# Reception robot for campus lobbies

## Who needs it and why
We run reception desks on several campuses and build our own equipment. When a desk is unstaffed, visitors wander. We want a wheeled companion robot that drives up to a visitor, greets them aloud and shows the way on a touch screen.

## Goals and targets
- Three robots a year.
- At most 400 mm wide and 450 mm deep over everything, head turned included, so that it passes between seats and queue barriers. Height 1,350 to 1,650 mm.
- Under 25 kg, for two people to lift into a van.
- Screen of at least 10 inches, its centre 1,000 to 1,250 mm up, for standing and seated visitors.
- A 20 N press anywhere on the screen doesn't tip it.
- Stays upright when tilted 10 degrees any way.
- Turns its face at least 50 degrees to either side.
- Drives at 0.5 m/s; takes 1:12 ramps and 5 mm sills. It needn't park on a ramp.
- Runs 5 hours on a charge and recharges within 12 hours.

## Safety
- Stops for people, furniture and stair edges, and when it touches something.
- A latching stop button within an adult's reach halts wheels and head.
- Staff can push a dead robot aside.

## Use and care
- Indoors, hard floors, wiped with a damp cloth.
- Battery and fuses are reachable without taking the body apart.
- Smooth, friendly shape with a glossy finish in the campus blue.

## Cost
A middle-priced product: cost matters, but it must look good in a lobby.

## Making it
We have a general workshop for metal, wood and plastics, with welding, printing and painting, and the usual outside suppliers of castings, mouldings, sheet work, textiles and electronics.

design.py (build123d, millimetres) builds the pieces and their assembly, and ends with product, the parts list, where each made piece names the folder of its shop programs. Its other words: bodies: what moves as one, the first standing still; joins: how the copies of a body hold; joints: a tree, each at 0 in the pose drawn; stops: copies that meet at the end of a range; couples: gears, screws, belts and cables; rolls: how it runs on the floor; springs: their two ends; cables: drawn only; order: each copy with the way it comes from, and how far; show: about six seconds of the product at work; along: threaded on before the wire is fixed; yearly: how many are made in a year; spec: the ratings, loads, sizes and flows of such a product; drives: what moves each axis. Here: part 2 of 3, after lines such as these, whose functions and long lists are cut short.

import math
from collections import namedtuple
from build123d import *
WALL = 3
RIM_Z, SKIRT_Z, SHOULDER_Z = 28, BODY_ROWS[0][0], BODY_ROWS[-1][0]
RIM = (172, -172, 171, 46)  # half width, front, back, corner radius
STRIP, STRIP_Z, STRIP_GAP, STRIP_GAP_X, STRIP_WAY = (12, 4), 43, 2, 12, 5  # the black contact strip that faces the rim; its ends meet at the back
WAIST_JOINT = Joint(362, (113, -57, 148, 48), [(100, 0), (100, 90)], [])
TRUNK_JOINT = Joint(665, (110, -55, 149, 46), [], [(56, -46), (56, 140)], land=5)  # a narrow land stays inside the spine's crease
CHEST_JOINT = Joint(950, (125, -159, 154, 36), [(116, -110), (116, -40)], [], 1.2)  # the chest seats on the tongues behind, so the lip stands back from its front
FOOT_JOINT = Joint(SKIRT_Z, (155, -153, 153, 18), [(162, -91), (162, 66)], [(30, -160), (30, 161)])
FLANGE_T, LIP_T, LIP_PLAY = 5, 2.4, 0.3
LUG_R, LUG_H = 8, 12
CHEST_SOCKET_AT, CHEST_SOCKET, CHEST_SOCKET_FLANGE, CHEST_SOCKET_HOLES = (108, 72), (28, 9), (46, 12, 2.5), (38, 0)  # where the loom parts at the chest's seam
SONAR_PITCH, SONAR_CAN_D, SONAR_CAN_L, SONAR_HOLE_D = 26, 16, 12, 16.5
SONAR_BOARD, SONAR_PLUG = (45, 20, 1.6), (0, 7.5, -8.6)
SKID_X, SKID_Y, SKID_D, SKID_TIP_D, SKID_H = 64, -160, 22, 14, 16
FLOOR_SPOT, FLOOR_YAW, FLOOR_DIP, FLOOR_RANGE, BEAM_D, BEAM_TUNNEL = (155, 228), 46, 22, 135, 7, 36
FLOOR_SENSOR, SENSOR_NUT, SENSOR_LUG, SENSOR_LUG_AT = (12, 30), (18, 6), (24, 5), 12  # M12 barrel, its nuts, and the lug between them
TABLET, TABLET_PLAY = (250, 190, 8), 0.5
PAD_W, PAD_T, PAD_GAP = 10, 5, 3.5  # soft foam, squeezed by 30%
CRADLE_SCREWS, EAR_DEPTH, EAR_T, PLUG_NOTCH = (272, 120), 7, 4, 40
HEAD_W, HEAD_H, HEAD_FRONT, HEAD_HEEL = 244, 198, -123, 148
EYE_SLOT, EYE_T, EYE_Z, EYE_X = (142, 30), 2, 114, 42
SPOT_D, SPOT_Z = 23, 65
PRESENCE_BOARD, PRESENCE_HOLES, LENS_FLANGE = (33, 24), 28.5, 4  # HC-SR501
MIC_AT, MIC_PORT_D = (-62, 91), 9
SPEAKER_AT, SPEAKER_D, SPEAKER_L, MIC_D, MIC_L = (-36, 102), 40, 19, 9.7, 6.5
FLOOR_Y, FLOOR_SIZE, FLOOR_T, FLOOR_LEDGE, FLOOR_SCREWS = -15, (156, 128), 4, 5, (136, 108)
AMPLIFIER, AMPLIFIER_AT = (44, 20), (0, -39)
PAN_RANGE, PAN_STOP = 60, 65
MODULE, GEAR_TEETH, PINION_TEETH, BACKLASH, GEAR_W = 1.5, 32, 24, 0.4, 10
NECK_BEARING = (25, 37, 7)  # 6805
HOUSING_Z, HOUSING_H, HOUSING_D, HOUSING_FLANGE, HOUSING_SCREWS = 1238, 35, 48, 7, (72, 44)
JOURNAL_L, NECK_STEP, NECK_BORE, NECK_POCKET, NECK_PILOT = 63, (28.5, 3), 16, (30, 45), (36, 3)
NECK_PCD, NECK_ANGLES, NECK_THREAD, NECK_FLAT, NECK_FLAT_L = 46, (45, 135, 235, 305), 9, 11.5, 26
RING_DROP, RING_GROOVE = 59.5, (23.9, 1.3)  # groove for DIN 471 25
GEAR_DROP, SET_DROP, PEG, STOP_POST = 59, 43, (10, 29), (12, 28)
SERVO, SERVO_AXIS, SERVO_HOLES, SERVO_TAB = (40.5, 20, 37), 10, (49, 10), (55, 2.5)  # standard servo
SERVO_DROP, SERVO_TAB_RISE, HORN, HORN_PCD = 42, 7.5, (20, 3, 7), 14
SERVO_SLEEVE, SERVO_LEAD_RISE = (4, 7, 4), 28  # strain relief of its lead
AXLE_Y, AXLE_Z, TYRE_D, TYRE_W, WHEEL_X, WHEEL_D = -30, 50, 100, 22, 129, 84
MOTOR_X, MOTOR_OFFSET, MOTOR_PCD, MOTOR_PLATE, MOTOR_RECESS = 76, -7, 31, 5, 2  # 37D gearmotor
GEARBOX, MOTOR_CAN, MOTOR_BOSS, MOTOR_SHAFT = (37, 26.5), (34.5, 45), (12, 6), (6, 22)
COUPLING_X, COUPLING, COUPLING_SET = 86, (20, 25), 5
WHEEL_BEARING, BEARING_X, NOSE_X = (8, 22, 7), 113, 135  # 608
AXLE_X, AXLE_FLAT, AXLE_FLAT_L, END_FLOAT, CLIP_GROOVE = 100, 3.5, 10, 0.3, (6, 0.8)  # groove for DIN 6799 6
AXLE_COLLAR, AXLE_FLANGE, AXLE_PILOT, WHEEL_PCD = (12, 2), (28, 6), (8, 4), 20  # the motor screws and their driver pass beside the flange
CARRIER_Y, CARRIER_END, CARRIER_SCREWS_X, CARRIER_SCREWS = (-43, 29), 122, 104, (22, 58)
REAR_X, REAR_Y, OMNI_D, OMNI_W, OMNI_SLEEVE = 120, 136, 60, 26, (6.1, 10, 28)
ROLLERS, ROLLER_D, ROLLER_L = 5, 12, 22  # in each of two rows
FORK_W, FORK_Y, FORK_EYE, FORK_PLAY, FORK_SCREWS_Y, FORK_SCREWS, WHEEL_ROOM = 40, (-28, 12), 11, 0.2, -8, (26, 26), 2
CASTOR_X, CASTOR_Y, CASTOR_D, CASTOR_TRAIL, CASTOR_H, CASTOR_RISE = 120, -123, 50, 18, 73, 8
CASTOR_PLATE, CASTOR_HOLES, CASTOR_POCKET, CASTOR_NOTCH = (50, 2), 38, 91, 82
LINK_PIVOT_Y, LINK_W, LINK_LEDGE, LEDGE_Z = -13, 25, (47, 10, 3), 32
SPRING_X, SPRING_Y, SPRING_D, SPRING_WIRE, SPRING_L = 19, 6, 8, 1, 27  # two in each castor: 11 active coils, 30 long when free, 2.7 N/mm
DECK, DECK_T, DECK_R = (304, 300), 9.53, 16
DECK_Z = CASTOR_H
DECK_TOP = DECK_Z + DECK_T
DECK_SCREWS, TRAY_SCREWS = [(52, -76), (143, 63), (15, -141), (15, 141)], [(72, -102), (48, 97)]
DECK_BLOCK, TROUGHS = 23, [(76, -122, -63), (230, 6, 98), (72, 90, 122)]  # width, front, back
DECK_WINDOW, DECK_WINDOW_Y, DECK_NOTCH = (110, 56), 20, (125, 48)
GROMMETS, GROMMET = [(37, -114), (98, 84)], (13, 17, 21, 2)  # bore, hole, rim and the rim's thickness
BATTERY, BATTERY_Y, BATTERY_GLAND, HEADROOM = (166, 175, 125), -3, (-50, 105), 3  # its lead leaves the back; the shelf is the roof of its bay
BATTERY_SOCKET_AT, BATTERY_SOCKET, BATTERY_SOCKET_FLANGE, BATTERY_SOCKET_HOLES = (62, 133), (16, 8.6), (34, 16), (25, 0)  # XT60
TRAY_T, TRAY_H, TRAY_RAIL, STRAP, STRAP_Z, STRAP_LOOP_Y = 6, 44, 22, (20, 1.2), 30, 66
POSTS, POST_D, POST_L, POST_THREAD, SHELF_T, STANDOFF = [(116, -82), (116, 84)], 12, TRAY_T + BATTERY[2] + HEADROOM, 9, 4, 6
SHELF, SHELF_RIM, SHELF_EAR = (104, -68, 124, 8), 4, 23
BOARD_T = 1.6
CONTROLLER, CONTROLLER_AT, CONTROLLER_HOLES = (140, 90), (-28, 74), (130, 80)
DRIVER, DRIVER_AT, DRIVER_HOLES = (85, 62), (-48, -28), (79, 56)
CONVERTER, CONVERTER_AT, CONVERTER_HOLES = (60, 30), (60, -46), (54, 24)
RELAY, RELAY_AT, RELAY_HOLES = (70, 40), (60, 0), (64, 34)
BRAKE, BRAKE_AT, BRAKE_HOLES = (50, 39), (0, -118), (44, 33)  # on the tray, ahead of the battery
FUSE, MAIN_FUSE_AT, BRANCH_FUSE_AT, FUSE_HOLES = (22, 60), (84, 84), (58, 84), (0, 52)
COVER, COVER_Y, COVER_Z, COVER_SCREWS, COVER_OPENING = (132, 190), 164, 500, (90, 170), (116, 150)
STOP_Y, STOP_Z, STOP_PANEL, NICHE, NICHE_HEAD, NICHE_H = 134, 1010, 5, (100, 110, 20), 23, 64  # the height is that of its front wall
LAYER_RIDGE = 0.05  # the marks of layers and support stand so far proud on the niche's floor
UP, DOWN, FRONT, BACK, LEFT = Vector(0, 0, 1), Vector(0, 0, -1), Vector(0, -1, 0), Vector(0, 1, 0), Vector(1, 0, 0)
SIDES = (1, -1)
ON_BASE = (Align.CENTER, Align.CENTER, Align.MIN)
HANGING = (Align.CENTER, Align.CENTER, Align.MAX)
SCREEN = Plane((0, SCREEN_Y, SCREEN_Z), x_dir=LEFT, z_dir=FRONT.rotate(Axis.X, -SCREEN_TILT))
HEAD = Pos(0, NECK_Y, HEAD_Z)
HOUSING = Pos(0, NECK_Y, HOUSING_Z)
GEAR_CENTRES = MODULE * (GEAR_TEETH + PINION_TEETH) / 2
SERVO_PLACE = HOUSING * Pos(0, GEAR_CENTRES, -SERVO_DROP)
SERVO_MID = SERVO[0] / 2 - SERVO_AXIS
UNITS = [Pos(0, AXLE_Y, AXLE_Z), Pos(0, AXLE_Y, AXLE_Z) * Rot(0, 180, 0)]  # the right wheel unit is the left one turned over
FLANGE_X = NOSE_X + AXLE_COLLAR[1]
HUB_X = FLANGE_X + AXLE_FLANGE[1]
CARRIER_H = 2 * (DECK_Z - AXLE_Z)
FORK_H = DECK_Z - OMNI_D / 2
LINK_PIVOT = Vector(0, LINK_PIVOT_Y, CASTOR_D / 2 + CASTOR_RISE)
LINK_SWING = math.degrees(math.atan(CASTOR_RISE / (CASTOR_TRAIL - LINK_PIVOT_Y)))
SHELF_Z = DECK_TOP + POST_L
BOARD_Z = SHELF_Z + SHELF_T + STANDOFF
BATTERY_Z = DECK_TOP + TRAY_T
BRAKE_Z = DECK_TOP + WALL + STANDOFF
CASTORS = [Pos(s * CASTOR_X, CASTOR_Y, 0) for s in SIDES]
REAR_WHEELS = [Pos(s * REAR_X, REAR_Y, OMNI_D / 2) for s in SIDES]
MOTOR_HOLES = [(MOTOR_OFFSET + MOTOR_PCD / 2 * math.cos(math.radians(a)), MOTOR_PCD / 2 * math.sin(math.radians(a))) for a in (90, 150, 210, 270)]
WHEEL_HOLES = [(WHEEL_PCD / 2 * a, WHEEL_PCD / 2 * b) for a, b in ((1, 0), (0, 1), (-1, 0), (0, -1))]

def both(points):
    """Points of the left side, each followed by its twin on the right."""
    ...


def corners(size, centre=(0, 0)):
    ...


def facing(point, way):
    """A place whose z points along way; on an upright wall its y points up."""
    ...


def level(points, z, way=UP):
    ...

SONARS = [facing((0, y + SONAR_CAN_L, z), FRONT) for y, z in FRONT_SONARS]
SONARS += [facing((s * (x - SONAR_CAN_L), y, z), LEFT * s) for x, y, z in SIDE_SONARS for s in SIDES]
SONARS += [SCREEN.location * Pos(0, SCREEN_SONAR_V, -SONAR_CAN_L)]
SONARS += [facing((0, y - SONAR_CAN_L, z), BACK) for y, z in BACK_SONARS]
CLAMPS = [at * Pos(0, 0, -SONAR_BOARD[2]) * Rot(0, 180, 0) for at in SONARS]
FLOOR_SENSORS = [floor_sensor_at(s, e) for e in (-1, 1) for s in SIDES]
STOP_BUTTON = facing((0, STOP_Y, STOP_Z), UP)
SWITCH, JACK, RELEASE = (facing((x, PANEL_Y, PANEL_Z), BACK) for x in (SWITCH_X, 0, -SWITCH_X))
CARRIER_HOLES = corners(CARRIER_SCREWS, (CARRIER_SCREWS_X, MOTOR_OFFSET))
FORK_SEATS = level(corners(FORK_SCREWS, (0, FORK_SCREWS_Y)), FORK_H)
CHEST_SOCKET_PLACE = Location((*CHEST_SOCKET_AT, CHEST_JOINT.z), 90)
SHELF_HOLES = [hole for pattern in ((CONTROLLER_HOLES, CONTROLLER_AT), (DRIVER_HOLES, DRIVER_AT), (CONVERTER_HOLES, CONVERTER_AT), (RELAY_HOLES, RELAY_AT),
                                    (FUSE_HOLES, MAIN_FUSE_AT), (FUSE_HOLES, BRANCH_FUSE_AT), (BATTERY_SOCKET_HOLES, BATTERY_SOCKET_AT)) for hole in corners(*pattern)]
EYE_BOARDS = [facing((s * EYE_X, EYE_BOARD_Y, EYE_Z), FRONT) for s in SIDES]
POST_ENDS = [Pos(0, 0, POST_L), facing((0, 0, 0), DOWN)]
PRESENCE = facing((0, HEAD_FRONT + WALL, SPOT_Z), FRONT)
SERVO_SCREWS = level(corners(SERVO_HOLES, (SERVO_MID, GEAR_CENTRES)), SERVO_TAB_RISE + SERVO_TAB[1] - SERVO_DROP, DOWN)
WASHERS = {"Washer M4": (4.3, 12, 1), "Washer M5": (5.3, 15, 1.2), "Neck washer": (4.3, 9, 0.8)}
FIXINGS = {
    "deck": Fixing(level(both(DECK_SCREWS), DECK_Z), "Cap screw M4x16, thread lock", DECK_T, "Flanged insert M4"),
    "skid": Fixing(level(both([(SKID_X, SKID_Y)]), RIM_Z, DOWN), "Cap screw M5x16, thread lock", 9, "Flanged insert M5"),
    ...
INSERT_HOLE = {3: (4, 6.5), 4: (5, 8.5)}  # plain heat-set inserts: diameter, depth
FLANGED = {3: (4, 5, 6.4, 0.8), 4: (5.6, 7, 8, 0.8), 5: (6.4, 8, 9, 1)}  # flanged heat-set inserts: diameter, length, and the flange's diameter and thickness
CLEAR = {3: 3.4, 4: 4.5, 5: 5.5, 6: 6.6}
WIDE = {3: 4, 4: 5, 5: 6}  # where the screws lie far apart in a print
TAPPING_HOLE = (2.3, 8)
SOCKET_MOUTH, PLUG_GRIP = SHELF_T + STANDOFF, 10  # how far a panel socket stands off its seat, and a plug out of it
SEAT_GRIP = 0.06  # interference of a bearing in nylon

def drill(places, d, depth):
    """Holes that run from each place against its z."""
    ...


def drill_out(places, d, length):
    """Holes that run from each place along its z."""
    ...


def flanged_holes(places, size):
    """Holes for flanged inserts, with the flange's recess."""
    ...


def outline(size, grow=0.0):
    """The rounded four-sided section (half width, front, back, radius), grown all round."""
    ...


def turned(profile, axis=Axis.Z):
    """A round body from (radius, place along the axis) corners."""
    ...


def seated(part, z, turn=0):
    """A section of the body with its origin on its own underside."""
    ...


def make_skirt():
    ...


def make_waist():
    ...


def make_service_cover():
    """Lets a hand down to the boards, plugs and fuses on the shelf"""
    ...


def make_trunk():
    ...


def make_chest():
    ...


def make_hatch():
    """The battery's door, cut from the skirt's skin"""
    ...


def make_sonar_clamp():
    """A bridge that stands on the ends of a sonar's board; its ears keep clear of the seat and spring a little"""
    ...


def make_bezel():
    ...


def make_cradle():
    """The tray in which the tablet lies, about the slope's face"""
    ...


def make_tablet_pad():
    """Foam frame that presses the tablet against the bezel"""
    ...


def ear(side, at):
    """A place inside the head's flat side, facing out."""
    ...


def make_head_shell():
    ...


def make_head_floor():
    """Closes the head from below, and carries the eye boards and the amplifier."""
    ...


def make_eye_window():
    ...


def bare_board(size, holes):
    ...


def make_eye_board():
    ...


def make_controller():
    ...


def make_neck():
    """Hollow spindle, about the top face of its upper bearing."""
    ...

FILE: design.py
def make_neck_housing():
    """Two bearing seats, the servo's shelf and the two stop posts, about its top face"""
    seat, depth = (NECK_BEARING[1] - SEAT_GRIP) / 2, NECK_BEARING[2]
    shelf_z = SERVO_TAB_RISE + SERVO_TAB[1] - SERVO_DROP
    post_angle = PAN_STOP + math.degrees(math.asin((PEG[0] + STOP_POST[0]) / 2 / STOP_POST[1]))
    with BuildPart() as housing:
        Cylinder(HOUSING_D / 2, HOUSING_H, align=HANGING)
        with BuildSketch():
            RectangleRounded(HOUSING_SCREWS[0] + 14, HOUSING_SCREWS[1] + 14, 7)
        extrude(amount=-HOUSING_FLANGE)
        with BuildSketch(Plane.XY.offset(shelf_z)):
            Polygon((-22, 5), (22, 5), (28, 30), (SERVO_MID + 31, 30), (SERVO_MID + 31, GEAR_CENTRES + 15), (SERVO_MID - 32, GEAR_CENTRES + 15), align=None)
            with Locations((SERVO_MID, GEAR_CENTRES - SERVO[1] / 2 - 0.5)):  # open to the back: the servo slides in with its lead above the shelf
                Rectangle(SERVO[0] + 1, 2 * SERVO[1], align=(Align.CENTER, Align.MIN), mode=Mode.SUBTRACT)
        extrude(amount=9)
        with PolarLocations(STOP_POST[1], 2, start_angle=-90 - post_angle, angular_range=2 * post_angle, endpoint=True):
            Cylinder(STOP_POST[0] / 2, SET_DROP + 3, align=HANGING)
        add(turned([(0, 0), (seat + 0.5, 0), (seat, -0.5), (seat, -depth), (seat - 2, -depth), (seat - 2, depth - HOUSING_H), (seat, depth - HOUSING_H),
                    (seat, 0.5 - HOUSING_H), (seat + 0.5, -HOUSING_H), (0, -HOUSING_H)]), mode=Mode.SUBTRACT)
        drill(level(corners(HOUSING_SCREWS), 0), CLEAR[4], HOUSING_FLANGE)
        drill(SERVO_SCREWS, *TAPPING_HOLE)
    return housing.part


def gear_outline(teeth, phase):
    """Involute spur teeth of 20 degrees; the first stands at phase."""
    pitch = MODULE * teeth / 2
    base, root, tip = pitch * math.cos(math.radians(20)), pitch - 1.25 * MODULE, pitch + MODULE
    involute = lambda r: math.tan(a := math.acos(min(base / r, 1))) - a
    half = lambda r: math.degrees((math.pi * MODULE - BACKLASH) / 4 / pitch + involute(pitch) - involute(r))
    at = lambda r, angle: Vector(r, 0).rotate(Axis.Z, angle)
    radii = [base + (tip - base) * k / 4 for k in range(5)]
    with BuildSketch() as sketch:
        with BuildLine():
            for k in range(teeth):
                mid, step = phase + 360 * k / teeth, 360 / teeth
                for side in SIDES:
                    Line(at(root, mid + side * half(base)), at(base, mid + side * half(base)))
                    Spline(*[at(r, mid + side * half(r)) for r in radii])
                ThreePointArc(at(tip, mid - half(tip)), at(tip, mid), at(tip, mid + half(tip)))
                ThreePointArc(at(root, mid + half(base)), at(root, mid + step / 2), at(root, mid + step - half(base)))
        make_face()
    return sketch.sketch


def make_neck_gear():
    """Gear with the hub that locks the neck in its bearings and the peg that meets the stops"""
    hub_h, set_at = GEAR_DROP - HOUSING_H, facing((0, -21, GEAR_DROP - SET_DROP), FRONT)
    with BuildPart() as gear:
        with BuildSketch():
            add(gear_outline(GEAR_TEETH, 90))
        extrude(amount=GEAR_W)
        Cylinder(21, hub_h - 1.5, align=ON_BASE)
        Cylinder(NECK_STEP[0] / 2, hub_h, align=ON_BASE)
        with Locations((0, 0, GEAR_W + 1)):
            Box(PEG[0], PEG[1], hub_h - GEAR_W - 2.5, align=(Align.CENTER, Align.MAX, Align.MIN))
        drill_out([Pos()], NECK_BEARING[0] + LIP_PLAY, hub_h)
        with Locations((0, -NECK_FLAT - LIP_PLAY / 2)):  # keys on the neck's flat
            Box(12, 2, hub_h - 3, align=(Align.CENTER, Align.MAX, Align.MIN))
        drill([set_at], INSERT_HOLE[4][0], 6)
        drill([set_at], CLEAR[4], 12)
        drill_out([set_at], 6, PEG[1])
    return gear.part


def make_pinion():
    """Screwed under the servo's horn"""
    with BuildPart() as pinion:
        with BuildSketch():
            add(gear_outline(PINION_TEETH, -90 + 180 / PINION_TEETH))
            Circle(3, mode=Mode.SUBTRACT)
        extrude(amount=-GEAR_W)
        drill(level(corners((HORN_PCD, 0)), 0), CLEAR[3], GEAR_W)
        drill(level(corners((HORN_PCD, 0)), -5), 6, GEAR_W)
    return pinion.part


# ================================================================ base
def make_base():
    """The black rim, with troughs between the wells; it hangs from the deck by blocks that also locate the skirt."""
    height, floor = DECK_Z - RIM_Z, RIM_Z + WALL
    with BuildPart() as base:
        with BuildSketch(Plane.XY.offset(RIM_Z)):
            add(outline(RIM))
        extrude(amount=SKIRT_Z - RIM_Z)
        chamfer(base.faces().sort_by(Axis.Z)[0].edges(), 1)
        chamfer(base.faces().sort_by(Axis.Z)[-1].edges(), 1)
        with BuildSketch(Plane.XY.offset(floor)):  # troughs
            for width, front, back in TROUGHS:
                with Locations((0, (front + back) / 2)):
                    Rectangle(width, back - front)
        extrude(amount=height, mode=Mode.SUBTRACT)
        with BuildSketch(Plane.XY.offset(floor)):  # blocks
            with Locations(*both(DECK_SCREWS)):
                Rectangle(DECK_BLOCK, DECK_BLOCK)
        extrude(amount=DECK_Z - floor)
        with BuildSketch(Plane.XY.offset(RIM_Z)):  # wells of castors, wheels, carriers and motors
            with Locations(*CASTORS):
                Circle(CASTOR_POCKET / 2)
            with Locations(*both([(REAR_X, REAR_Y)])):
                RectangleRounded(OMNI_W + 2 * WHEEL_ROOM, OMNI_D + 2 * WHEEL_ROOM, 5)
                Rectangle(FORK_W + 24, 2 * (FORK_EYE + WHEEL_ROOM + 1))
                with Locations((0, -OMNI_D / 2 - WHEEL_ROOM)):
                    Rectangle(FORK_W + 2 * WHEEL_ROOM, OMNI_D / 2 + WHEEL_ROOM, align=(Align.CENTER, Align.MIN))
            with Locations(*both([(WHEEL_X + TYRE_W / 2, AXLE_Y)])):
                Rectangle(TYRE_W + 4 * WHEEL_ROOM, TYRE_D + 2 * WHEEL_ROOM)
            with Locations(*both([(WHEEL_X, AXLE_Y - TYRE_D / 2)])):  # no fin is left between a tyre's well and its castor's
                Rectangle(2 * TYRE_W + 4 * WHEEL_ROOM, TYRE_W + 4 * WHEEL_ROOM)
            with Locations((0, AXLE_Y + MOTOR_OFFSET)):
                Rectangle(2 * WHEEL_X, GEARBOX[0] + 2 * WHEEL_ROOM)
                with GridLocations(WHEEL_X + MOTOR_X - MOTOR_RECESS - WHEEL_ROOM, 0, 2, 1):
                    Rectangle(WHEEL_X - MOTOR_X + MOTOR_RECESS + WHEEL_ROOM, CARRIER_Y[1] - CARRIER_Y[0] + 2 * WHEEL_ROOM)
        extrude(amount=height, mode=Mode.SUBTRACT)
        with Locations((0, TROUGHS[0][2], AXLE_Z - 8)):  # way of the motor leads
            Box(62, 20, height, align=ON_BASE, mode=Mode.SUBTRACT)
        with Locations((0, RIM[2], STRIP_Z - STRIP_WAY / 2)):  # way of the contact strip's lead
            Box(STRIP_WAY, RIM[2] - TROUGHS[-1][1], height, align=(Align.CENTER, Align.MAX, Align.MIN), mode=Mode.SUBTRACT)
        flanged_holes(FIXINGS["deck"].places, 4)
        flanged_holes(FIXINGS["skid"].places, 5)
        drill_out(FIXINGS["skirt"].places, WIDE[5], height)
        drill_out([at * Pos(0, 0, FIXINGS["skirt"].grip) for at in FIXINGS["skirt"].places], WASHERS["Washer M5"][1] + 1, height)
        x, y = FOOT_JOINT.side_lugs[0]
        with Locations(*level(both([(x - LUG_R, y)]), SKIRT_Z - FIXINGS["skirt"].grip)):  # the two counterbores between tyre and castor are open to the wells
            Box(2 * LUG_R, WASHERS["Washer M5"][1] + 1, height, align=HANGING, mode=Mode.SUBTRACT)
        # each floor sensor: its lug, the slot that holds the front nut, room for the back nut, and the ways of barrel and beam
        lug, (width, thick), (flats, nut) = [at * Pos(0, 0, SENSOR_LUG_AT) for at in FLOOR_SENSORS], SENSOR_LUG, SENSOR_NUT
        with Locations(*[at * Pos(0, -2) for at in lug]):
            Box(width, width + 4, thick, align=ON_BASE)
        with Locations(*lug):
            Box(flats + 2 * LIP_PLAY, width - 2, nut + 2 * LIP_PLAY, align=HANGING, mode=Mode.SUBTRACT)
            with Locations((0, 0, thick)):
                Box(width + 6, width + 2, 25, align=ON_BASE, mode=Mode.SUBTRACT)
        drill_out([at * Pos(0, 0, -1) for at in FLOOR_SENSORS], FLOOR_SENSOR[0] + 0.4, SENSOR_LUG_AT + thick + 1)
        drill(FLOOR_SENSORS, BEAM_D, FLOOR_RANGE)
        with Locations(*[at * Pos(0, 0, -BEAM_TUNNEL) for at in FLOOR_SENSORS]):  # the tunnel's end is open below, and sheds dust
            Box(BEAM_D, SKIRT_Z - RIM_Z, FLOOR_RANGE, align=(Align.CENTER, Align.MAX, Align.MAX), mode=Mode.SUBTRACT)
    return seated(base.part, RIM_Z)


def make_skid():
    """Meets a sill that is too high for the castors, and catches the column when it noses in an emergency stop."""
    with BuildPart() as skid:
        add(turned([(0, 0), (SKID_D / 2, 0), (SKID_D / 2, SKID_H / 2), (SKID_TIP_D / 2, SKID_H), (0, SKID_H)]))
        fillet(skid.edges().filter_by(GeomType.CIRCLE).sort_by(Axis.Z)[1], SKID_D / 2)
        fillet(skid.edges().sort_by(Axis.Z)[-1], 1.5)
        drill_out([Pos()], CLEAR[5], SKID_H)
        drill_out([Pos(0, 0, FIXINGS["skid"].grip)], 9.4, SKID_H)
    return skid.part


def make_deck():
    """The plate that ties castors, rear wheels, wheel units and base together"""
    with BuildPart() as deck:
        with BuildSketch() as plan:
            RectangleRounded(*DECK, DECK_R)
            with Locations(*both([(DECK[0] / 2, AXLE_Y)])):
                RectangleRounded(DECK[0] - 2 * DECK_NOTCH[0], 2 * DECK_NOTCH[1], 5, mode=Mode.SUBTRACT)
            fillet([v for v in plan.vertices() if abs(v.X) > DECK[0] / 2 - 1 and abs(v.Y - AXLE_Y) < DECK_NOTCH[1] + 1], 4)
            with Locations((0, DECK_WINDOW_Y)):
                RectangleRounded(*DECK_WINDOW, 10, mode=Mode.SUBTRACT)
            with Locations(*both(GROMMETS)):
                Circle(GROMMET[1] / 2, mode=Mode.SUBTRACT)
            for group, d in (("deck", CLEAR[4]), ("tray", 4), ("carrier", CLEAR[4]), ("fork", CLEAR[4]), ("post", CLEAR[4]), ("castor", 5)):
                with Locations(*[(at.position.X, at.position.Y) for at in FIXINGS[group].places]):
                    Circle(d / 2, mode=Mode.SUBTRACT)
        extrude(amount=DECK_T)
    return deck.part


def make_carrier():
    """Block under the deck that holds gearmotor and axle bearings; the same above and below, so that it serves both sides"""
    seat, depth = (WHEEL_BEARING[1] - SEAT_GRIP) / 2, WHEEL_BEARING[2]
    (front, back), root = CARRIER_Y, MOTOR_X - MOTOR_RECESS
    with BuildPart() as carrier:
        with BuildSketch():
            with Locations(((root + CARRIER_END) / 2, (front + back) / 2)):
                RectangleRounded(CARRIER_END - root, back - front, 4)
        extrude(amount=CARRIER_H / 2, both=True)
        add(turned([(0, CARRIER_END), (16, CARRIER_END), (16, NOSE_X), (0, NOSE_X)], Axis.X))
        with BuildSketch():
            with Locations(((MOTOR_X + MOTOR_PLATE + BEARING_X) / 2, MOTOR_OFFSET)):
                RectangleRounded(BEARING_X - MOTOR_X - MOTOR_PLATE, 44, 2)
        extrude(amount=CARRIER_H, both=True, mode=Mode.SUBTRACT)
        add(turned([(0, BEARING_X), (seat + 0.5, BEARING_X), (seat, BEARING_X + 0.5), (seat, BEARING_X + depth), (seat - 1.5, BEARING_X + depth), (seat - 1.5, NOSE_X - depth),
                    (seat, NOSE_X - depth), (seat, NOSE_X - 0.5), (seat + 0.5, NOSE_X), (0, NOSE_X)], Axis.X), mode=Mode.SUBTRACT)
        drill([facing((MOTOR_X, MOTOR_OFFSET, 0), LEFT)], GEARBOX[0] + 0.3, MOTOR_RECESS)  # locates the 37D gearbox
        drill_out([facing((MOTOR_X, 0, 0), LEFT)], WHEEL_BEARING[1] + 1, MOTOR_PLATE)  # way of the inner bearing and the coupling
        drill_out([facing((MOTOR_X, y, z), LEFT) for y, z in MOTOR_HOLES], CLEAR[3], MOTOR_PLATE)
        drill_out([facing((BEARING_X, y, z), LEFT) for y, z in MOTOR_HOLES], 6, NOSE_X - BEARING_X)  # way for the motor screws and their driver
        flanged_holes([at for way in (UP, DOWN) for at in level(CARRIER_HOLES, way.Z * CARRIER_H / 2, way)], 4)
    return carrier.part


def make_rear_fork():
    """Holds an omni wheel under the deck, about the wheel's centre"""
    (front, back), bridge = FORK_Y, OMNI_D / 2 + WHEEL_ROOM
    with BuildPart() as fork:
        with BuildSketch(Plane.YZ):
            Polygon((-FORK_EYE, 0), (FORK_EYE, 0), (back, bridge), (back, FORK_H), (front, FORK_H), (front, bridge), align=None)
            Circle(FORK_EYE)
            Circle(OMNI_SLEEVE[0] / 2 + 0.1, mode=Mode.SUBTRACT)
        extrude(amount=FORK_W / 2, both=True)
        with BuildSketch(Plane.XZ):
            RectangleRounded(OMNI_SLEEVE[2] + FORK_PLAY, 2 * bridge, 2)
        extrude(amount=OMNI_D, both=True, mode=Mode.SUBTRACT)
        flanged_holes(FORK_SEATS, 4)
    return fork.part


def make_axle():
    """Flanged axle along z, about the shoulder that meets the outer bearing"""
    r, end, groove = WHEEL_BEARING[0] / 2, AXLE_X - NOSE_X, BEARING_X - END_FLOAT - NOSE_X
    collar, flange, pilot = AXLE_COLLAR[0] / 2, AXLE_FLANGE[0] / 2, AXLE_PILOT[0] / 2
    back, face = FLANGE_X - NOSE_X, HUB_X - NOSE_X
    tip = face + AXLE_PILOT[1]
    with BuildPart() as axle:
        add(turned([(0, end), (r - 0.5, end), (r, end + 0.5), (r, groove - CLIP_GROOVE[1]), (CLIP_GROOVE[0] / 2, groove - CLIP_GROOVE[1]), (CLIP_GROOVE[0] / 2, groove), (r, groove),
                    (r, 0), (collar, 0), (collar, back), (flange - 0.5, back), (flange, back + 0.5), (flange, face - 0.5), (flange - 0.5, face), (pilot, face), (pilot, tip - 0.5), (pilot - 0.5, tip), (0, tip)]))
        with Locations((0, AXLE_FLAT, end)):
            Box(10, 2, AXLE_FLAT_L, align=(Align.CENTER, Align.MIN, Align.MIN), mode=Mode.SUBTRACT)
        drill(level(WHEEL_HOLES, face), 4, AXLE_FLANGE[1])
    return axle.part


def make_wheel():
    """Dished hub along z, about the face that meets the axle's flange"""
    rim, inside, outside = WHEEL_D / 2, WHEEL_X - HUB_X, WHEEL_X + TYRE_W - HUB_X
    face, hub = outside + 2, AXLE_FLANGE[0] / 2 + 2
    with BuildPart() as wheel:
        add(turned([(AXLE_PILOT[0] / 2 + 0.6, 0), (hub, 0), (hub + 5, face - 5), (rim - 4, face - 5), (rim - 4, inside), (rim - 1, inside), (rim, inside + 1), (rim, outside),
                    (rim + 2, outside), (rim + 2, face), (AXLE_PILOT[0] / 2 + 0.1, face), (AXLE_PILOT[0] / 2 + 0.1, 0.5)]))
        with PolarLocations(30, 8, start_angle=22.5):
            Cylinder(6, face, align=ON_BASE, mode=Mode.SUBTRACT)
        drill_out(level(WHEEL_HOLES, 0), CLEAR[4], face)
        drill_out(level(WHEEL_HOLES, FIXINGS["wheel"].grip), 7.6, face)
    return wheel.part


def make_battery_tray():
    """Guides the battery in from the hatch. The strap runs round its walls and closes on the battery's back, just inside the doorway"""
    width, length = BATTERY[0] + 1, BATTERY[1] + 1
    wall_x, bosses = width / 2 + WALL, corners(BRAKE_HOLES, BRAKE_AT)
    with BuildPart() as tray:
        with BuildSketch():
            with Locations((0, BATTERY_Y)):
                RectangleRounded(width + 2 * WALL, length + 2 * WALL, 4)
            with Locations(*both([(wall_x, STRAP_LOOP_Y)])):
                Rectangle(9, 12)
        extrude(amount=TRAY_H)
        with BuildSketch():  # ears, and two arms for the brake relay
            for (x, y), ear_w in [*((at, 14) for at in both(TRAY_SCREWS)), *((at, 8) for at in bosses[::2])]:
                SlotCenterPoint((x, (y + BATTERY_Y) / 2), (x, y), ear_w)
        extrude(amount=WALL)
        with Locations(*level(bosses, WALL)):
            Cylinder(4, STANDOFF, align=ON_BASE)
        drill(level(bosses, WALL + STANDOFF), *INSERT_HOLE[3])
        with Locations((0, BATTERY_Y, TRAY_T)):
            Box(width, length, TRAY_H, align=ON_BASE, mode=Mode.SUBTRACT)
            with Locations((0, length / 2)):  # the walls stop short, so that the strap bears on the battery
                Box(2 * width, 14, TRAY_H, align=ON_BASE, mode=Mode.SUBTRACT)
        with Locations(*level(both([(wall_x + 1, STRAP_LOOP_Y)]), STRAP_Z)):  # loops that keep the open strap up
            Box(2, 14, STRAP[0] + 2, mode=Mode.SUBTRACT)
        with BuildSketch():
            with Locations((0, BATTERY_Y)):
                RectangleRounded(width - 2 * TRAY_RAIL, length - 12, 8)
        extrude(amount=TRAY_T, mode=Mode.SUBTRACT)
        drill_out(level(both(TRAY_SCREWS), 0), CLEAR[4], WALL)
    return tray.part


def make_post():
    """Carries the shelf over the battery"""
    with BuildPart() as post:
        Cylinder(POST_D / 2, POST_L, align=ON_BASE)
        drill(POST_ENDS, 4, POST_THREAD)
        drill(POST_ENDS, 3.3, POST_THREAD + 3)
    return post.part


def make_shelf():
    """Electronics shelf with a boss for each board screw"""
    rear_x, rear_y = POSTS[1]
    ears = (2 * rear_x + POST_D + 3, SHELF_EAR)
    with BuildPart() as shelf:
        with BuildSketch():
            add(outline(SHELF))
            for x, y in both(POSTS):
                inner = Vector(x * 0.7, y * 0.6)
                with Locations(inner):
                    SlotCenterPoint((Vector(x, y) - inner) / 2, Vector(x, y) - inner, POST_D + 3)
            with Locations((0, rear_y)):
                RectangleRounded(*ears, 2)
            with Locations((BATTERY_SOCKET_AT[0], SHELF[2])):  # the battery's socket looks down through this tab
                RectangleRounded(BATTERY_SOCKET_FLANGE[0] + 12, 2 * (BATTERY_SOCKET_AT[1] - SHELF[2]) + BATTERY_SOCKET_FLANGE[1] + 2, 6)
            for size, at in ((CONTROLLER, CONTROLLER_AT), (DRIVER, DRIVER_AT)):
                with Locations(at):
                    RectangleRounded(size[0] - 30, size[1] - 30, 8, mode=Mode.SUBTRACT)
        extrude(amount=SHELF_T)
        with BuildSketch(Plane.XY.offset(SHELF_T)):  # the rim and two cheeks on each rear ear carry the push on plugs and fuses to the posts
            with Locations((0, rear_y)):
                RectangleRounded(*ears, 2)
                Rectangle(ears[0], SHELF_EAR - 2 * SHELF_RIM, mode=Mode.SUBTRACT)
            add(outline(SHELF))
            add(outline(SHELF, -SHELF_RIM), mode=Mode.SUBTRACT)
        extrude(amount=STANDOFF)
        with Locations(*level(SHELF_HOLES, SHELF_T)):
            Cylinder(4, STANDOFF, align=ON_BASE)
        drill(level(SHELF_HOLES, SHELF_T + STANDOFF), *INSERT_HOLE[3])
        drill_out(level(both(POSTS), 0), CLEAR[4], SHELF_T)
        with Locations(BATTERY_SOCKET_AT):
            Box(BATTERY_SOCKET[0] + 0.6, BATTERY_SOCKET[1] + 0.6, SHELF_T + STANDOFF, align=ON_BASE, mode=Mode.SUBTRACT)
    return shelf.part


# ================================================================ bought parts, to their catalogue sizes
def socket(af, top, depth):
    with BuildPart() as key:
        with BuildSketch(Plane.XY.offset(top)):
            RegularPolygon(af / 2, 6, major_radius=False)
        extrude(amount=-depth)
    return key.part


def make_cap_screw(d, length):
    head, key = {3: (5.5, 2.5), 4: (7, 3), 5: (8.5, 4), 6: (10, 5)}[d]
    with BuildPart() as screw:
        add(turned([(0, -length), (0.39 * d, -length), (d / 2, 0.12 * d - length), (d / 2, 0), (head / 2, 0), (head / 2, 0.9 * d), (0.45 * head, d), (0, d)]))
        add(socket(key, d, 0.55 * d), mode=Mode.SUBTRACT)
    return screw.part


def make_button_screw(d, length):
    head, height, key = 1.9 * d, 0.55 * d, {3: 2, 4: 2.5}[d]
    with BuildPart() as screw:
        add(turned([(0, -length), (0.39 * d, -length), (d / 2, 0.12 * d - length), (d / 2, 0), (head / 2, 0), (head / 2, 0.15 * height), (0.45 * head, 0.4 * height), (0.21 * head, height), (0, height)]))
        add(socket(key, height, 0.6 * height), mode=Mode.SUBTRACT)
    return screw.part


def make_set_screw(length):
    with BuildPart() as screw:
        add(turned([(0, -length), (1.55, -length), (2, 0.5 - length), (2, 0), (0, 0)]))
        add(socket(2, 0, 2), mode=Mode.SUBTRACT)
    return screw.part


def make_tapping_screw(d, length):
    head, height = 1.9 * d, 0.83 * d
    with BuildPart() as screw:
        add(turned([(0, -length), (0.1 * d, -length), (d / 2, 0.8 * d - length), (d / 2, 0), (head / 2, 0), (head / 2, 0.58 * height), (head / 3, height), (0, height)]))
        with Locations((0, 0, height)):
            Box(d, 0.2 * d, height, mode=Mode.SUBTRACT)
            Box(0.2 * d, d, height, mode=Mode.SUBTRACT)
    return screw.part


def make_nut(d, af, height, collar=0.0):
    with BuildPart() as nut:
        add(socket(af, height, height))
        if collar:
            Cylinder(0.46 * af, height + collar, align=ON_BASE)
        drill_out([Pos()], d, height + collar)
    return nut.part


def make_ring(bore, outside, width, z=0.0):
    return turned([(bore / 2, z), (outside / 2, z), (outside / 2, z + width), (bore / 2, z + width)])


def make_insert(d, length):
    return make_ring(d, d + 1, length, -length)


def make_flanged_insert(size):
    d, length, flange, thick = FLANGED[size]
    return turned([(size / 2, 0), (size / 2, -length), (d / 2, -length), (d / 2, -thick), (flange / 2, -thick), (flange / 2, 0)])


def make_bearing_rings(size):
    bore, outside, width = size
    parting = bore + 0.32 * (outside - bore)
    return make_ring(bore, parting, width), make_ring(parting + 0.1, outside, width)


def make_e_clip():
    with BuildPart() as clip:
        add(make_ring(CLIP_GROOVE[0], 12, 0.7))
        Box(8, 5.2, 2, align=(Align.MIN, Align.CENTER, Align.CENTER), mode=Mode.SUBTRACT)
    return clip.part


def make_retaining_ring():
    """DIN 471 25 x 1.2, with its eyes toward +y."""
    with BuildPart() as ring:
        with BuildSketch():
            with Locations((0, -0.6)):
                Circle(RING_GROOVE[0] / 2 + 2.4)
            with GridLocations(6, 0, 2, 1):
                with Locations((0, 13.8)):
                    Circle(2.3)
                    Circle(1, mode=Mode.SUBTRACT)
            Circle(RING_GROOVE[0] / 2, mode=Mode.SUBTRACT)
            Rectangle(2, 20, align=(Align.CENTER, Align.MIN), mode=Mode.SUBTRACT)
        extrude(amount=-1.2)
    return ring.part


def make_grommet():
    (bore, hole, rim), lip = (size / 2 for size in GROMMET[:3]), GROMMET[3]
    return turned([(bore, -lip), (hole, -lip), (rim, -lip / 4), (rim, 0), (hole, 0), (hole, DECK_T), (rim, DECK_T), (rim, DECK_T + lip), (bore, DECK_T + lip)])


def make_gearmotor():
    """37D gearmotor with its encoder, along z, about its output on the gearbox's face."""
    with BuildPart() as motor:
        with Locations((MOTOR_OFFSET, 0)):
            Cylinder(GEARBOX[0] / 2, GEARBOX[1], align=HANGING)
            Cylinder(MOTOR_CAN[0] / 2, GEARBOX[1] + MOTOR_CAN[1], align=HANGING)
        Cylinder(MOTOR_BOSS[0] / 2, MOTOR_BOSS[1], align=ON_BASE)
        drill([Pos(0, 0, MOTOR_BOSS[1])], MOTOR_SHAFT[0] + 0.05, MOTOR_BOSS[1] + 10)
        drill(level(MOTOR_HOLES, 0), 3, 5)
    return motor.part


def make_gearmotor_shaft():
    d, length = MOTOR_SHAFT
    with BuildPart() as shaft:
        with Locations((0, 0, length)):
            Cylinder(d / 2, length + 10, align=HANGING)
        with Locations((0, d / 2 - 0.5, length)):
            Box(d, 1, 15, align=(Align.CENTER, Align.MIN, Align.MAX), mode=Mode.SUBTRACT)
    return shaft.part


def make_coupling():
    d, length = COUPLING
    with BuildPart() as coupling:
        Cylinder(d / 2, length, align=ON_BASE)
        drill_out([Pos()], MOTOR_SHAFT[0], length / 2)
        drill([Pos(0, 0, length)], WHEEL_BEARING[0], length / 2 - 1)
        drill_out([facing((0, 0, z), BACK) for z in (COUPLING_SET, length - COUPLING_SET)], 4, d)
    return coupling.part


def make_tyre():
    with BuildPart() as tyre:
        add(make_ring(WHEEL_D, TYRE_D, TYRE_W))
        fillet(tyre.edges().filter_by(GeomType.CIRCLE).group_by(SortBy.RADIUS)[-1], 4)
    return tyre.part


def make_castor_plate():
    side, thick = CASTOR_PLATE
    with BuildPart() as plate:
        with BuildSketch(Plane.XY.offset(CASTOR_H)):
            RectangleRounded(side, side, 5)
            with Locations(*corners((CASTOR_HOLES, CASTOR_HOLES))):
                Circle(3, mode=Mode.SUBTRACT)
        extrude(amount=-thick)
        add(turned([(0, CASTOR_H - 16), (8, CASTOR_H - 16), (8, CASTOR_H - 14), (5, CASTOR_H - 14), (5, CASTOR_H - 7), (18, CASTOR_H - 7), (18, CASTOR_H - thick), (0, CASTOR_H - thick)]))
    return plate.part


def spring_seats(z, way):
    """The pips that centre a castor's two springs."""
    with Locations(*level(both([(SPRING_X, SPRING_Y)]), z, way)):
        Cylinder(SPRING_D / 2 - SPRING_WIRE - 0.3, 2, align=ON_BASE)

def make_castor_fork():
    """Its legs carry the link's pivot; the edges of their windows are the link's two stops."""
    top, (span, width, thick), seat = CASTOR_H - 7.05, LINK_LEDGE, LEDGE_Z + SPRING_L
    bump = (Vector(0, SPRING_Y + width / 2, LEDGE_Z) - LINK_PIVOT).rotate(Axis.X, LINK_SWING) + LINK_PIVOT
    with BuildPart() as fork:
        with BuildSketch(Plane.YZ):
            Polygon((-9, top - 4), (LINK_PIVOT_Y - 6, LINK_PIVOT.Z), (LINK_PIVOT_Y - 3, LEDGE_Z - 6), (SPRING_Y + 8.5, LEDGE_Z - 6), (SPRING_Y + 8.5, top - 4), align=None)
            with Locations((SPRING_Y, LEDGE_Z - thick)):
                Rectangle(width + 2, bump.Z - LEDGE_Z + thick, align=(Align.CENTER, Align.MIN), mode=Mode.SUBTRACT)
        extrude(amount=LINK_W / 2 + 2, both=True)
        Box(LINK_W + 0.2, 100, 2 * top, mode=Mode.SUBTRACT)
        with Locations((0, SPRING_Y, seat)):
            Box(span, width, thick, align=ON_BASE)
        spring_seats(seat, DOWN)
        add(make_ring(10.1, 37, 6.9, top - 6.9))
        drill([Pos(0, 0, top)], 10.1, 7)
        with Locations(LINK_PIVOT):
            Cylinder(2.5, LINK_W + 4, rotation=(0, 90, 0))
    return fork.part


def make_castor_link():
    """Trails from the fork's pivot and carries the wheel's axle; the springs stand on its two ledges."""
    hub = Vector(0, CASTOR_TRAIL, CASTOR_D / 2)
    with BuildPart() as link:
        with BuildSketch(Plane.YZ):
            SlotCenterPoint(((LINK_PIVOT.Y + hub.Y) / 2, (LINK_PIVOT.Z + hub.Z) / 2), (hub.Y, hub.Z), 12)
            with Locations((LINK_PIVOT.Y, LINK_PIVOT.Z)):
                Circle(2.55, mode=Mode.SUBTRACT)
        extrude(amount=LINK_W / 2, both=True)
        with Locations((0, SPRING_Y, LEDGE_Z)):
            Box(*LINK_LEDGE, align=HANGING)
        spring_seats(LEDGE_Z, UP)
        Box(LINK_W - 4, 100, 2 * CASTOR_H, mode=Mode.SUBTRACT)
        with Locations(hub):
            Cylinder(3, LINK_W, rotation=(0, 90, 0))
    return link.part


def make_castor_wheel():
    with BuildPart() as wheel:
        add(make_ring(6.1, CASTOR_D, 19, -9.5))
        fillet(wheel.edges().filter_by(GeomType.CIRCLE).group_by(SortBy.RADIUS)[-1], 4)
        add(make_ring(6.1, 14, 20.8, -10.4))
    return wheel.part


def make_omni_wheel():
    rim, pin = OMNI_D / 2, (OMNI_D - ROLLER_D) / 2
    end = math.sqrt(rim ** 2 - (ROLLER_L / 2) ** 2)
    with BuildPart() as roller:
        with BuildSketch():
            with BuildLine():
                Polyline((-ROLLER_L / 2, -end), (-ROLLER_L / 2, -pin), (ROLLER_L / 2, -pin), (ROLLER_L / 2, -end))
                ThreePointArc((-ROLLER_L / 2, -end), (0, -rim), (ROLLER_L / 2, -end))
            make_face()
        revolve(axis=Axis((0, -pin, 0), LEFT))
    with BuildPart() as wheel:
        add(make_ring(OMNI_SLEEVE[1] + 0.1, OMNI_D - 1.5 * ROLLER_D, OMNI_W, -OMNI_W / 2))
        for row, side in enumerate(SIDES):
            with Locations((0, 0, side * OMNI_W / 4)):
                with PolarLocations(0, ROLLERS, start_angle=180 * row / ROLLERS):
                    add(roller.part)
    return wheel.part


def make_contact_strip():
    """Stuck round the rim, about its middle height."""
    width, thick = STRIP
    with BuildPart() as strip:
        with BuildSketch():
            add(outline(RIM, thick))
            add(outline(RIM), mode=Mode.SUBTRACT)
            with Locations((STRIP_GAP_X, RIM[2])):
                Rectangle(STRIP_GAP, 4 * thick, mode=Mode.SUBTRACT)
        extrude(amount=width / 2, both=True)
    return strip.part


def make_servo():
    """Standard servo hanging output down, about its output on the case's face."""
    with BuildPart() as servo:
        with Locations((SERVO_MID, 0)):
            Box(*SERVO, align=ON_BASE)
            with Locations((0, 0, SERVO_TAB_RISE)):
                Box(SERVO_TAB[0], SERVO[1] - 1, SERVO_TAB[1], align=ON_BASE)
        with Locations((SERVO_MID - SERVO[0] / 2, 0, SERVO_LEAD_RISE)):
            Box(*SERVO_SLEEVE, align=(Align.MAX, Align.CENTER, Align.CENTER))
        Cylinder(6.5, 2, align=HANGING)
        drill_out([Pos(0, 0, -2)], 6.05, 8)
        drill_out(level(corners(SERVO_HOLES, (SERVO_MID, 0)), 0), CLEAR[3], SERVO[2])
    return servo.part


def make_servo_output():
    d, thick, drop = HORN
    with BuildPart() as horn:
        add(turned([(0, -drop), (d / 2, -drop), (d / 2, thick - drop), (3, thick - drop), (3, 6), (0, 6)]))
        drill_out(level(corners((HORN_PCD, 0)), -drop), 3, thick)
    return horn.part


def make_sonar():
    with BuildPart() as sonar:
        Box(*SONAR_BOARD, align=HANGING)
        with GridLocations(SONAR_PITCH, 0, 2, 1):
            Cylinder(SONAR_CAN_D / 2, SONAR_CAN_L, align=ON_BASE)
            with Locations((0, 0, SONAR_CAN_L)):
                Cylinder(SONAR_CAN_D / 2 - 1.5, 1, align=HANGING, mode=Mode.SUBTRACT)
        with Locations((0, 0, -SONAR_BOARD[2])):
            Box(34, 7, 1.7, align=HANGING)
        with Locations(SONAR_PLUG):
            Box(12, 5, 7, align=ON_BASE)
    return sonar.part


def make_module(size, holes, parts):
    """A bought board with its mounting holes, and its tall parts as (x, y, length, width, height)."""
    with BuildPart() as module:
        add(bare_board(size, corners(holes)))
        for x, y, *box in parts:
            with Locations((x, y, BOARD_T)):
                Box(*box, align=ON_BASE)
    return module.part


def make_battery():
    with BuildPart() as battery:
        Box(*BATTERY, align=ON_BASE)
        fillet(battery.edges().filter_by(Axis.Z), 5)
        with Locations(facing((BATTERY_GLAND[0], BATTERY[1] / 2, BATTERY_GLAND[1]), BACK)):
            Cylinder(7, 7, align=ON_BASE)
    return battery.part


def make_strap():
    """Round the tray's walls and across the battery's back."""
    (width, thick), side = STRAP, BATTERY[0] / 2 + 0.5 + WALL
    round_tray = (side, -BATTERY[1] / 2 - 0.5 - WALL, BATTERY[1] / 2, 4)
    with BuildPart() as strap:
        with BuildSketch():
            add(outline(round_tray, thick))
            add(outline(round_tray), mode=Mode.SUBTRACT)
        extrude(amount=width / 2, both=True)
    return strap.part


def make_panel_socket(size, flange, holes, mouth):
    """A keyed socket about the seat of its flange; mouth is the height of its open end."""
    way = math.copysign(1, mouth)
    with BuildPart() as panel:
        with BuildSketch():
            RectangleRounded(*flange[:2], 3)
            with Locations(*corners(holes)):
                Circle(CLEAR[3] / 2, mode=Mode.SUBTRACT)
        extrude(amount=flange[2])
        with Locations((0, 0, mouth - way * 9)):
            Box(*size, 18)
        with BuildSketch(Plane.XY.offset(mouth)):
            add(plug_nose(size))
        extrude(amount=-way * 8, mode=Mode.SUBTRACT)
    return panel.part


def plug_nose(size, grip=0.0):
    """Two cut corners let a plug in one way only."""
    with BuildSketch() as nose:
        Rectangle(size[0] - 2 + grip, size[1] - 2 + grip)
        chamfer(nose.vertices().group_by(Axis.X)[-1], 2)
    return nose.sketch


def make_plug(size):
    """About the face that meets its socket's mouth; the nose points down."""
    with BuildPart() as plug:
        Box(*size, PLUG_GRIP, align=ON_BASE)
        with BuildSketch():
            add(plug_nose(size, 0.04))
        extrude(amount=-7.5)
    return plug.part


def make_tablet():
    with BuildPart() as tablet:
        with BuildSketch():
            RectangleRounded(*TABLET[:2], 8)
        extrude(amount=-TABLET[2])
        with Locations((TABLET[0] / 2, 0, -1)):  # its angled plugs
            Box(12, PLUG_NOTCH - 8, TABLET[2], align=(Align.MIN, Align.CENTER, Align.MAX))
    return tablet.part


def make_presence_sensor():
    """HC-SR501, about the face of its lens flange."""
    with BuildPart() as sensor:
        Box(SPOT_D, SPOT_D, LENS_FLANGE, align=HANGING)
        with Locations((0, 0, -LENS_FLANGE)):
            Box(*PRESENCE_BOARD, BOARD_T, align=HANGING)
            Box(20, 18, 8, align=HANGING)
        drill(level(corners((PRESENCE_HOLES, 0)), -LENS_FLANGE), 2.3, BOARD_T)
        with BuildSketch(Plane.XZ):
            with BuildLine():
                Polyline((0, WALL + 3), (0, 0), (SPOT_D / 2, 0), (SPOT_D / 2, WALL))
                TangentArc((0, WALL + 3), (SPOT_D / 2, WALL), tangent=(1, 0))
            make_face()
        revolve(axis=Axis.Z)
    return sensor.part


def make_rocker_switch():
    with BuildPart() as switch:
        Box(19, 12.7, 11, align=HANGING)
        Box(7.8, 4.8, 17, align=HANGING)
        Box(21, 15, 2, align=ON_BASE)
        with BuildSketch(Plane.XZ):
            Polygon((-8.3, 2), (8.3, 2), (8.3, 5), (-8.3, 3), align=None)
        extrude(amount=5, both=True)
    return switch.part


def make_round_part(*steps):
    """A round bought part from (diameter, from, to) steps along z."""
    with BuildPart() as part:
        for d, low, high in steps:
            with Locations((0, 0, low)):
                Cylinder(d / 2, high - low, align=ON_BASE)
    return part.part


def make_charge_socket():
    with BuildPart() as jack:
        add(make_round_part((6.5, -13, -8), (8, -8, 0), (10, 0, 2)))
        drill([Pos(0, 0, 2)], 5.7, 11)
        with Locations((0, 0, 1)):
            Cylinder(1, 10, align=HANGING)
    return jack.part


def make_stop_button():
    with BuildPart() as button:
        add(make_round_part((21, -38, -14), (22, -14, 0), (30, 0, 7), (20, 7, 14), (40, 14, 25)))
        fillet(button.edges().sort_by(Axis.Z)[-1], 7)
    return button.part


# ================================================================ places of the copies
def fitted(kind):
    """(group, place) of each screw, washer or insert of a kind."""
    rise = lambda f: {f.insert: 0, f.washer: f.grip, f.screw: f.grip + (WASHERS[f.washer][2] if f.washer else 0)}
    return [(group, at * Pos(0, 0, rise(fixing)[kind])) for group, fixing in FIXINGS.items() if kind in rise(fixing) for at in fixing.places]


def along_axle(x):
    """On both wheel units: z runs outward along the axle, x backward."""
    return [unit * facing((x, 0, 0), LEFT) for unit in UNITS]


def on_shelf(at):
    return Pos(*at, BOARD_Z)


WHEEL_BEARINGS = [at for pair in zip(along_axle(BEARING_X), along_axle(NOSE_X - WHEEL_BEARING[2])) for at in pair]
NECK_BEARINGS = [HOUSING * Pos(0, 0, -NECK_BEARING[2]), HOUSING * Pos(0, 0, -HOUSING_H)]
COUPLING_SCREWS = [at * facing((0, flat + 6, z), BACK) for at in along_axle(COUPLING_X) for flat, z in ((MOTOR_SHAFT[0] / 2 - 0.5, COUPLING_SET), (AXLE_FLAT, COUPLING[1] - COUPLING_SET))]
REAR_AXLES = [wheel * facing((0, 0, 0), LEFT * s) for wheel, s in zip(REAR_WHEELS, SIDES)]
SPRINGS = [castor * Pos(x, y, LEDGE_Z) for castor in CASTORS for x, y in both([(SPRING_X, SPRING_Y)])]
SENSOR_NUTS = [at * Pos(0, 0, z) * Rot(0, 0, 90) for z in (SENSOR_LUG_AT - SENSOR_NUT[1], SENSOR_LUG_AT + SENSOR_LUG[1]) for at in FLOOR_SENSORS]
BATTERY_PLUG, CHEST_PLUG = on_shelf(BATTERY_SOCKET_AT) * Pos(0, 0, -SOCKET_MOUTH) * Rot(180, 0, 0), CHEST_SOCKET_PLACE * Pos(0, 0, SOCKET_MOUTH)

if __name__ == "__main__":
    carrier, axle, wheel, tyre = make_carrier(), make_axle(), make_wheel(), make_tyre()
    rear_fork, omni_wheel, omni_sleeve = make_rear_fork(), make_omni_wheel(), make_ring(*OMNI_SLEEVE, -OMNI_SLEEVE[2] / 2)
    gearmotor, motor_shaft, coupling, e_clip = make_gearmotor(), make_gearmotor_shaft(), make_coupling(), make_e_clip()
    wheel_inner, wheel_outer = make_bearing_rings(WHEEL_BEARING)
    neck_inner, neck_outer = make_bearing_rings(NECK_BEARING)
    castor_plate, castor_fork, castor_link, castor_wheel = make_castor_plate(), make_castor_fork(), make_castor_link(), make_castor_wheel()
    castor_spring = make_ring(SPRING_D - 2 * SPRING_WIRE, SPRING_D, SPRING_L)
    sonar, clamp, post, skid, eye_board = make_sonar(), make_sonar_clamp(), make_post(), make_skid(), make_eye_board()
    floor_sensor = make_round_part((FLOOR_SENSOR[0], 0, FLOOR_SENSOR[1]))
    speaker, microphone = make_round_part((SPEAKER_D, -4, 0), (32, -10, -4), (22, -SPEAKER_L, -10)), make_round_part((MIC_D, -MIC_L, 0))
    grommet, fuse_holder = make_grommet(), make_module(FUSE, FUSE_HOLES, [(0, 0, 18, 42, 12), (0, 0, 6, 19, 24)])
    cap_3x6, cap_3x8, cap_4x10, cap_4x12, cap_4x16, cap_5x8, cap_5x16, axle_bolt = (make_cap_screw(*size) for size in ((3, 6), (3, 8), (4, 10), (4, 12), (4, 16), (5, 8), (5, 16), (6, 50)))
    button_3x8, button_4x10 = make_button_screw(3, 8), make_button_screw(4, 10)
    washer_4, washer_5, neck_washer = (make_ring(*size) for size in WASHERS.values())
    insert_3, insert_4 = make_insert(3, 4), make_insert(4, 6)
    flanged_3, flanged_4, flanged_5 = (make_flanged_insert(size) for size in FLANGED)
    set_6, set_10 = make_set_screw(6), make_set_screw(10)
    tapping, small_tapping = make_tapping_screw(2.9, 9.5), make_tapping_screw(2.2, 6.5)
    nut_6, nut_12 = make_nut(6, 10, 5.2, 1.8), make_nut(FLOOR_SENSOR[0], *SENSOR_NUT)

    assembly = Compound(children=[
        Pos(0, 0, RIM_Z) * make_base(),  # Base-1
        Pos(0, 0, STRIP_Z) * make_contact_strip(),  # Contact strip-1
        Pos(0, 0, DECK_Z) * make_deck(),  # Deck-1
        *[at * grommet for at in level(both(GROMMETS), DECK_Z)],  # Grommet
        *[at * skid for at in FIXINGS["skid"].places],  # Skid
        Pos(0, 0, SKIRT_Z) * make_skirt(),  # Skirt-1
        Pos(0, 0, SKIRT_Z) * make_hatch(),  # Hatch-1
        Pos(0, 0, WAIST_JOINT.z) * make_waist(),  # Waist-1
        facing((0, COVER_Y, COVER_Z), BACK) * make_service_cover(),  # Service cover-1
        Pos(0, 0, TRUNK_JOINT.z) * make_trunk(),  # Trunk-1
        Pos(0, 0, CHEST_JOINT.z) * Rot(0, 0, -90) * make_chest(),  # Chest-1
        SCREEN.location * make_bezel(),  # Bezel-1
        SCREEN.location * make_cradle(),  # Cradle-1
        SCREEN.location * Pos(0, 0, -TABLET[2] - PAD_GAP) * make_tablet_pad(),  # Tablet pad-1
        SCREEN.location * make_tablet(),  # Tablet-1
        *[at * sonar for at in SONARS],  # Sonar
        *[at * clamp for at in CLAMPS],  # Sonar clamp
        HEAD * make_head_shell(),  # Head shell-1
        HEAD * make_head_floor(),  # Head floor-1
        HEAD * facing((0, HEAD_FRONT + EYE_T, EYE_Z), FRONT) * make_eye_window(),  # Eye window-1
        *[HEAD * at * eye_board for at in EYE_BOARDS],  # Eye board
        HEAD * PRESENCE * make_presence_sensor(),  # Presence sensor-1
        *[HEAD * ear(s, SPEAKER_AT) * speaker for s in SIDES],  # Speaker
        *[HEAD * ear(s, MIC_AT) * microphone for s in SIDES],  # Microphone
        HEAD * Pos(*AMPLIFIER_AT, FLOOR_T + STANDOFF) * make_module(AMPLIFIER, (AMPLIFIER[0] - 6, 0), [(0, 0, 28, 16, 7)]),  # Amplifier-1
        HOUSING * make_neck(),  # Neck-1
        HOUSING * make_neck_housing(),  # Neck housing-1
        *[at * neck_inner for at in NECK_BEARINGS],  # Neck bearing inner ring
        *[at * neck_outer for at in NECK_BEARINGS],  # Neck bearing outer ring
        HOUSING * Pos(0, 0, -GEAR_DROP) * make_neck_gear(),  # Neck gear-1
        HOUSING * Pos(0, 0, -RING_DROP - 0.05) * make_retaining_ring(),  # Retaining ring-1
        SERVO_PLACE * Pos(0, 0, -HORN[2]) * make_pinion(),  # Pinion-1
        SERVO_PLACE * make_servo(),  # Servo-1
        SERVO_PLACE * make_servo_output(),  # Servo output-1
        *[at * carrier for at in UNITS],  # Carrier
        *[at * gearmotor for at in along_axle(MOTOR_X)],  # Gearmotor
        *[at * motor_shaft for at in along_axle(MOTOR_X)],  # Gearmotor shaft
        *[at * coupling for at in along_axle(COUPLING_X)],  # Coupling
        *[at * set_6 for at in COUPLING_SCREWS],  # Set screw M4x6, thread lock
        *[at * wheel_inner for at in WHEEL_BEARINGS],  # Wheel bearing inner ring
        *[at * wheel_outer for at in WHEEL_BEARINGS],  # Wheel bearing outer ring
        *[at * axle for at in along_axle(NOSE_X)],  # Axle
        *[at * Rot(0, 0, -90) * e_clip for at in along_axle(BEARING_X - END_FLOAT - 0.75)],  # E-clip
        *[at * wheel for at in along_axle(HUB_X)],  # Wheel
        *[at * tyre for at in along_axle(WHEEL_X)],  # Tyre
        *[at * castor_plate for at in CASTORS],  # Castor plate
        *[at * castor_fork for at in CASTORS],  # Castor fork
        *[at * castor_link for at in CASTORS],  # Castor link
        *[at * castor_spring for at in SPRINGS],  # Castor spring
        *[at * facing((0, CASTOR_TRAIL, CASTOR_D / 2), LEFT) * castor_wheel for at in CASTORS],  # Castor wheel
        *[at * rear_fork for at in REAR_WHEELS],  # Rear fork
        *[at * omni_wheel for at in REAR_AXLES],  # Omni wheel
        *[at * omni_sleeve for at in REAR_AXLES],  # Omni wheel sleeve
        *[at * Pos(0, 0, FORK_W / 2) * axle_bolt for at in REAR_AXLES],  # Axle bolt
        *[at * Pos(0, 0, -FORK_W / 2) * Rot(180, 0, 0) * nut_6 for at in REAR_AXLES],  # Axle nut
        *[at * floor_sensor for at in FLOOR_SENSORS],  # Floor sensor
        *[at * nut_12 for at in SENSOR_NUTS],  # Sensor nut
        Pos(0, 0, DECK_TOP) * make_battery_tray(),  # Battery tray-1
        Pos(0, BATTERY_Y, BATTERY_Z) * make_battery(),  # Battery-1
        Pos(0, BATTERY_Y, DECK_TOP + STRAP_Z) * make_strap(),  # Battery strap-1
        on_shelf(BATTERY_SOCKET_AT) * make_panel_socket(BATTERY_SOCKET, (*BATTERY_SOCKET_FLANGE, BOARD_T), BATTERY_SOCKET_HOLES, -SOCKET_MOUTH),  # Battery socket-1
        BATTERY_PLUG * make_plug(BATTERY_SOCKET),  # Battery plug-1
        CHEST_SOCKET_PLACE * make_panel_socket(CHEST_SOCKET, CHEST_SOCKET_FLANGE, CHEST_SOCKET_HOLES, SOCKET_MOUTH),  # Chest socket-1
        CHEST_PLUG * make_plug(CHEST_SOCKET),  # Chest plug-1
        *[at * post for at in level(both(POSTS), DECK_TOP)],  # Post
        Pos(0, 0, SHELF_Z) * make_shelf(),  # Shelf-1
        on_shelf(CONTROLLER_AT) * make_controller(),  # Controller board-1
        on_shelf(DRIVER_AT) * make_module(DRIVER, DRIVER_HOLES, [(0, -25, 56, 10, 12), (0, 0, 60, 26, 3), (-20, 16, 10, 10, 13), (20, 16, 10, 10, 13), (0, 26, 15, 6, 8)]),  # Motor driver-1
        on_shelf(CONVERTER_AT) * make_module(CONVERTER, CONVERTER_HOLES, [(0, 0, 26, 22, 12), (-19, 0, 8, 11, 10), (19, 0, 8, 11, 10)]),  # Converter-1
        on_shelf(RELAY_AT) * make_module(RELAY, RELAY_HOLES, [(0, 0, 32, 28, 20), (-23, 0, 10, 22, 14), (23, 0, 8, 11, 10)]),  # Motor relay-1
        Pos(*BRAKE_AT, BRAKE_Z) * make_module(BRAKE, BRAKE_HOLES, [(0, -2, 30, 29, 16), (-20, 0, 8, 22, 10), (20, 0, 8, 22, 10), (0, 16, 8, 5, 10)]),  # Brake relay-1
        on_shelf(MAIN_FUSE_AT) * fuse_holder,  # Main fuse-1
        on_shelf(BRANCH_FUSE_AT) * fuse_holder,  # Branch fuse-1
        SWITCH * make_rocker_switch(),  # Main switch-1
        RELEASE * make_rocker_switch(),  # Release switch-1
        JACK * make_charge_socket(),  # Charge socket-1
        JACK * Pos(0, 0, -2) * Rot(180, 0, 0) * make_nut(8, 13, 4),  # Socket nut-1
        STOP_BUTTON * Pos(0, 0, LAYER_RIDGE) * make_stop_button(),  # Stop button-1
        STOP_BUTTON * Pos(0, 0, -STOP_PANEL - LAYER_RIDGE) * Rot(180, 0, 0) * make_nut(22, 27, 5),  # Stop button nut-1
        *[at * cap_3x6 for _, at in fitted("Cap screw M3x6")],  # Cap screw M3x6
        *[at * cap_3x8 for _, at in fitted("Cap screw M3x8, thread lock")],  # Cap screw M3x8, thread lock
        *[at * cap_4x10 for _, at in fitted("Cap screw M4x10, thread lock")],  # Cap screw M4x10, thread lock
        *[at * cap_4x12 for _, at in fitted("Cap screw M4x12, thread lock")],  # Cap screw M4x12, thread lock
        *[at * cap_4x16 for _, at in fitted("Cap screw M4x16, thread lock")],  # Cap screw M4x16, thread lock
        *[at * cap_5x8 for _, at in fitted("Cap screw M5x8, thread lock")],  # Cap screw M5x8, thread lock
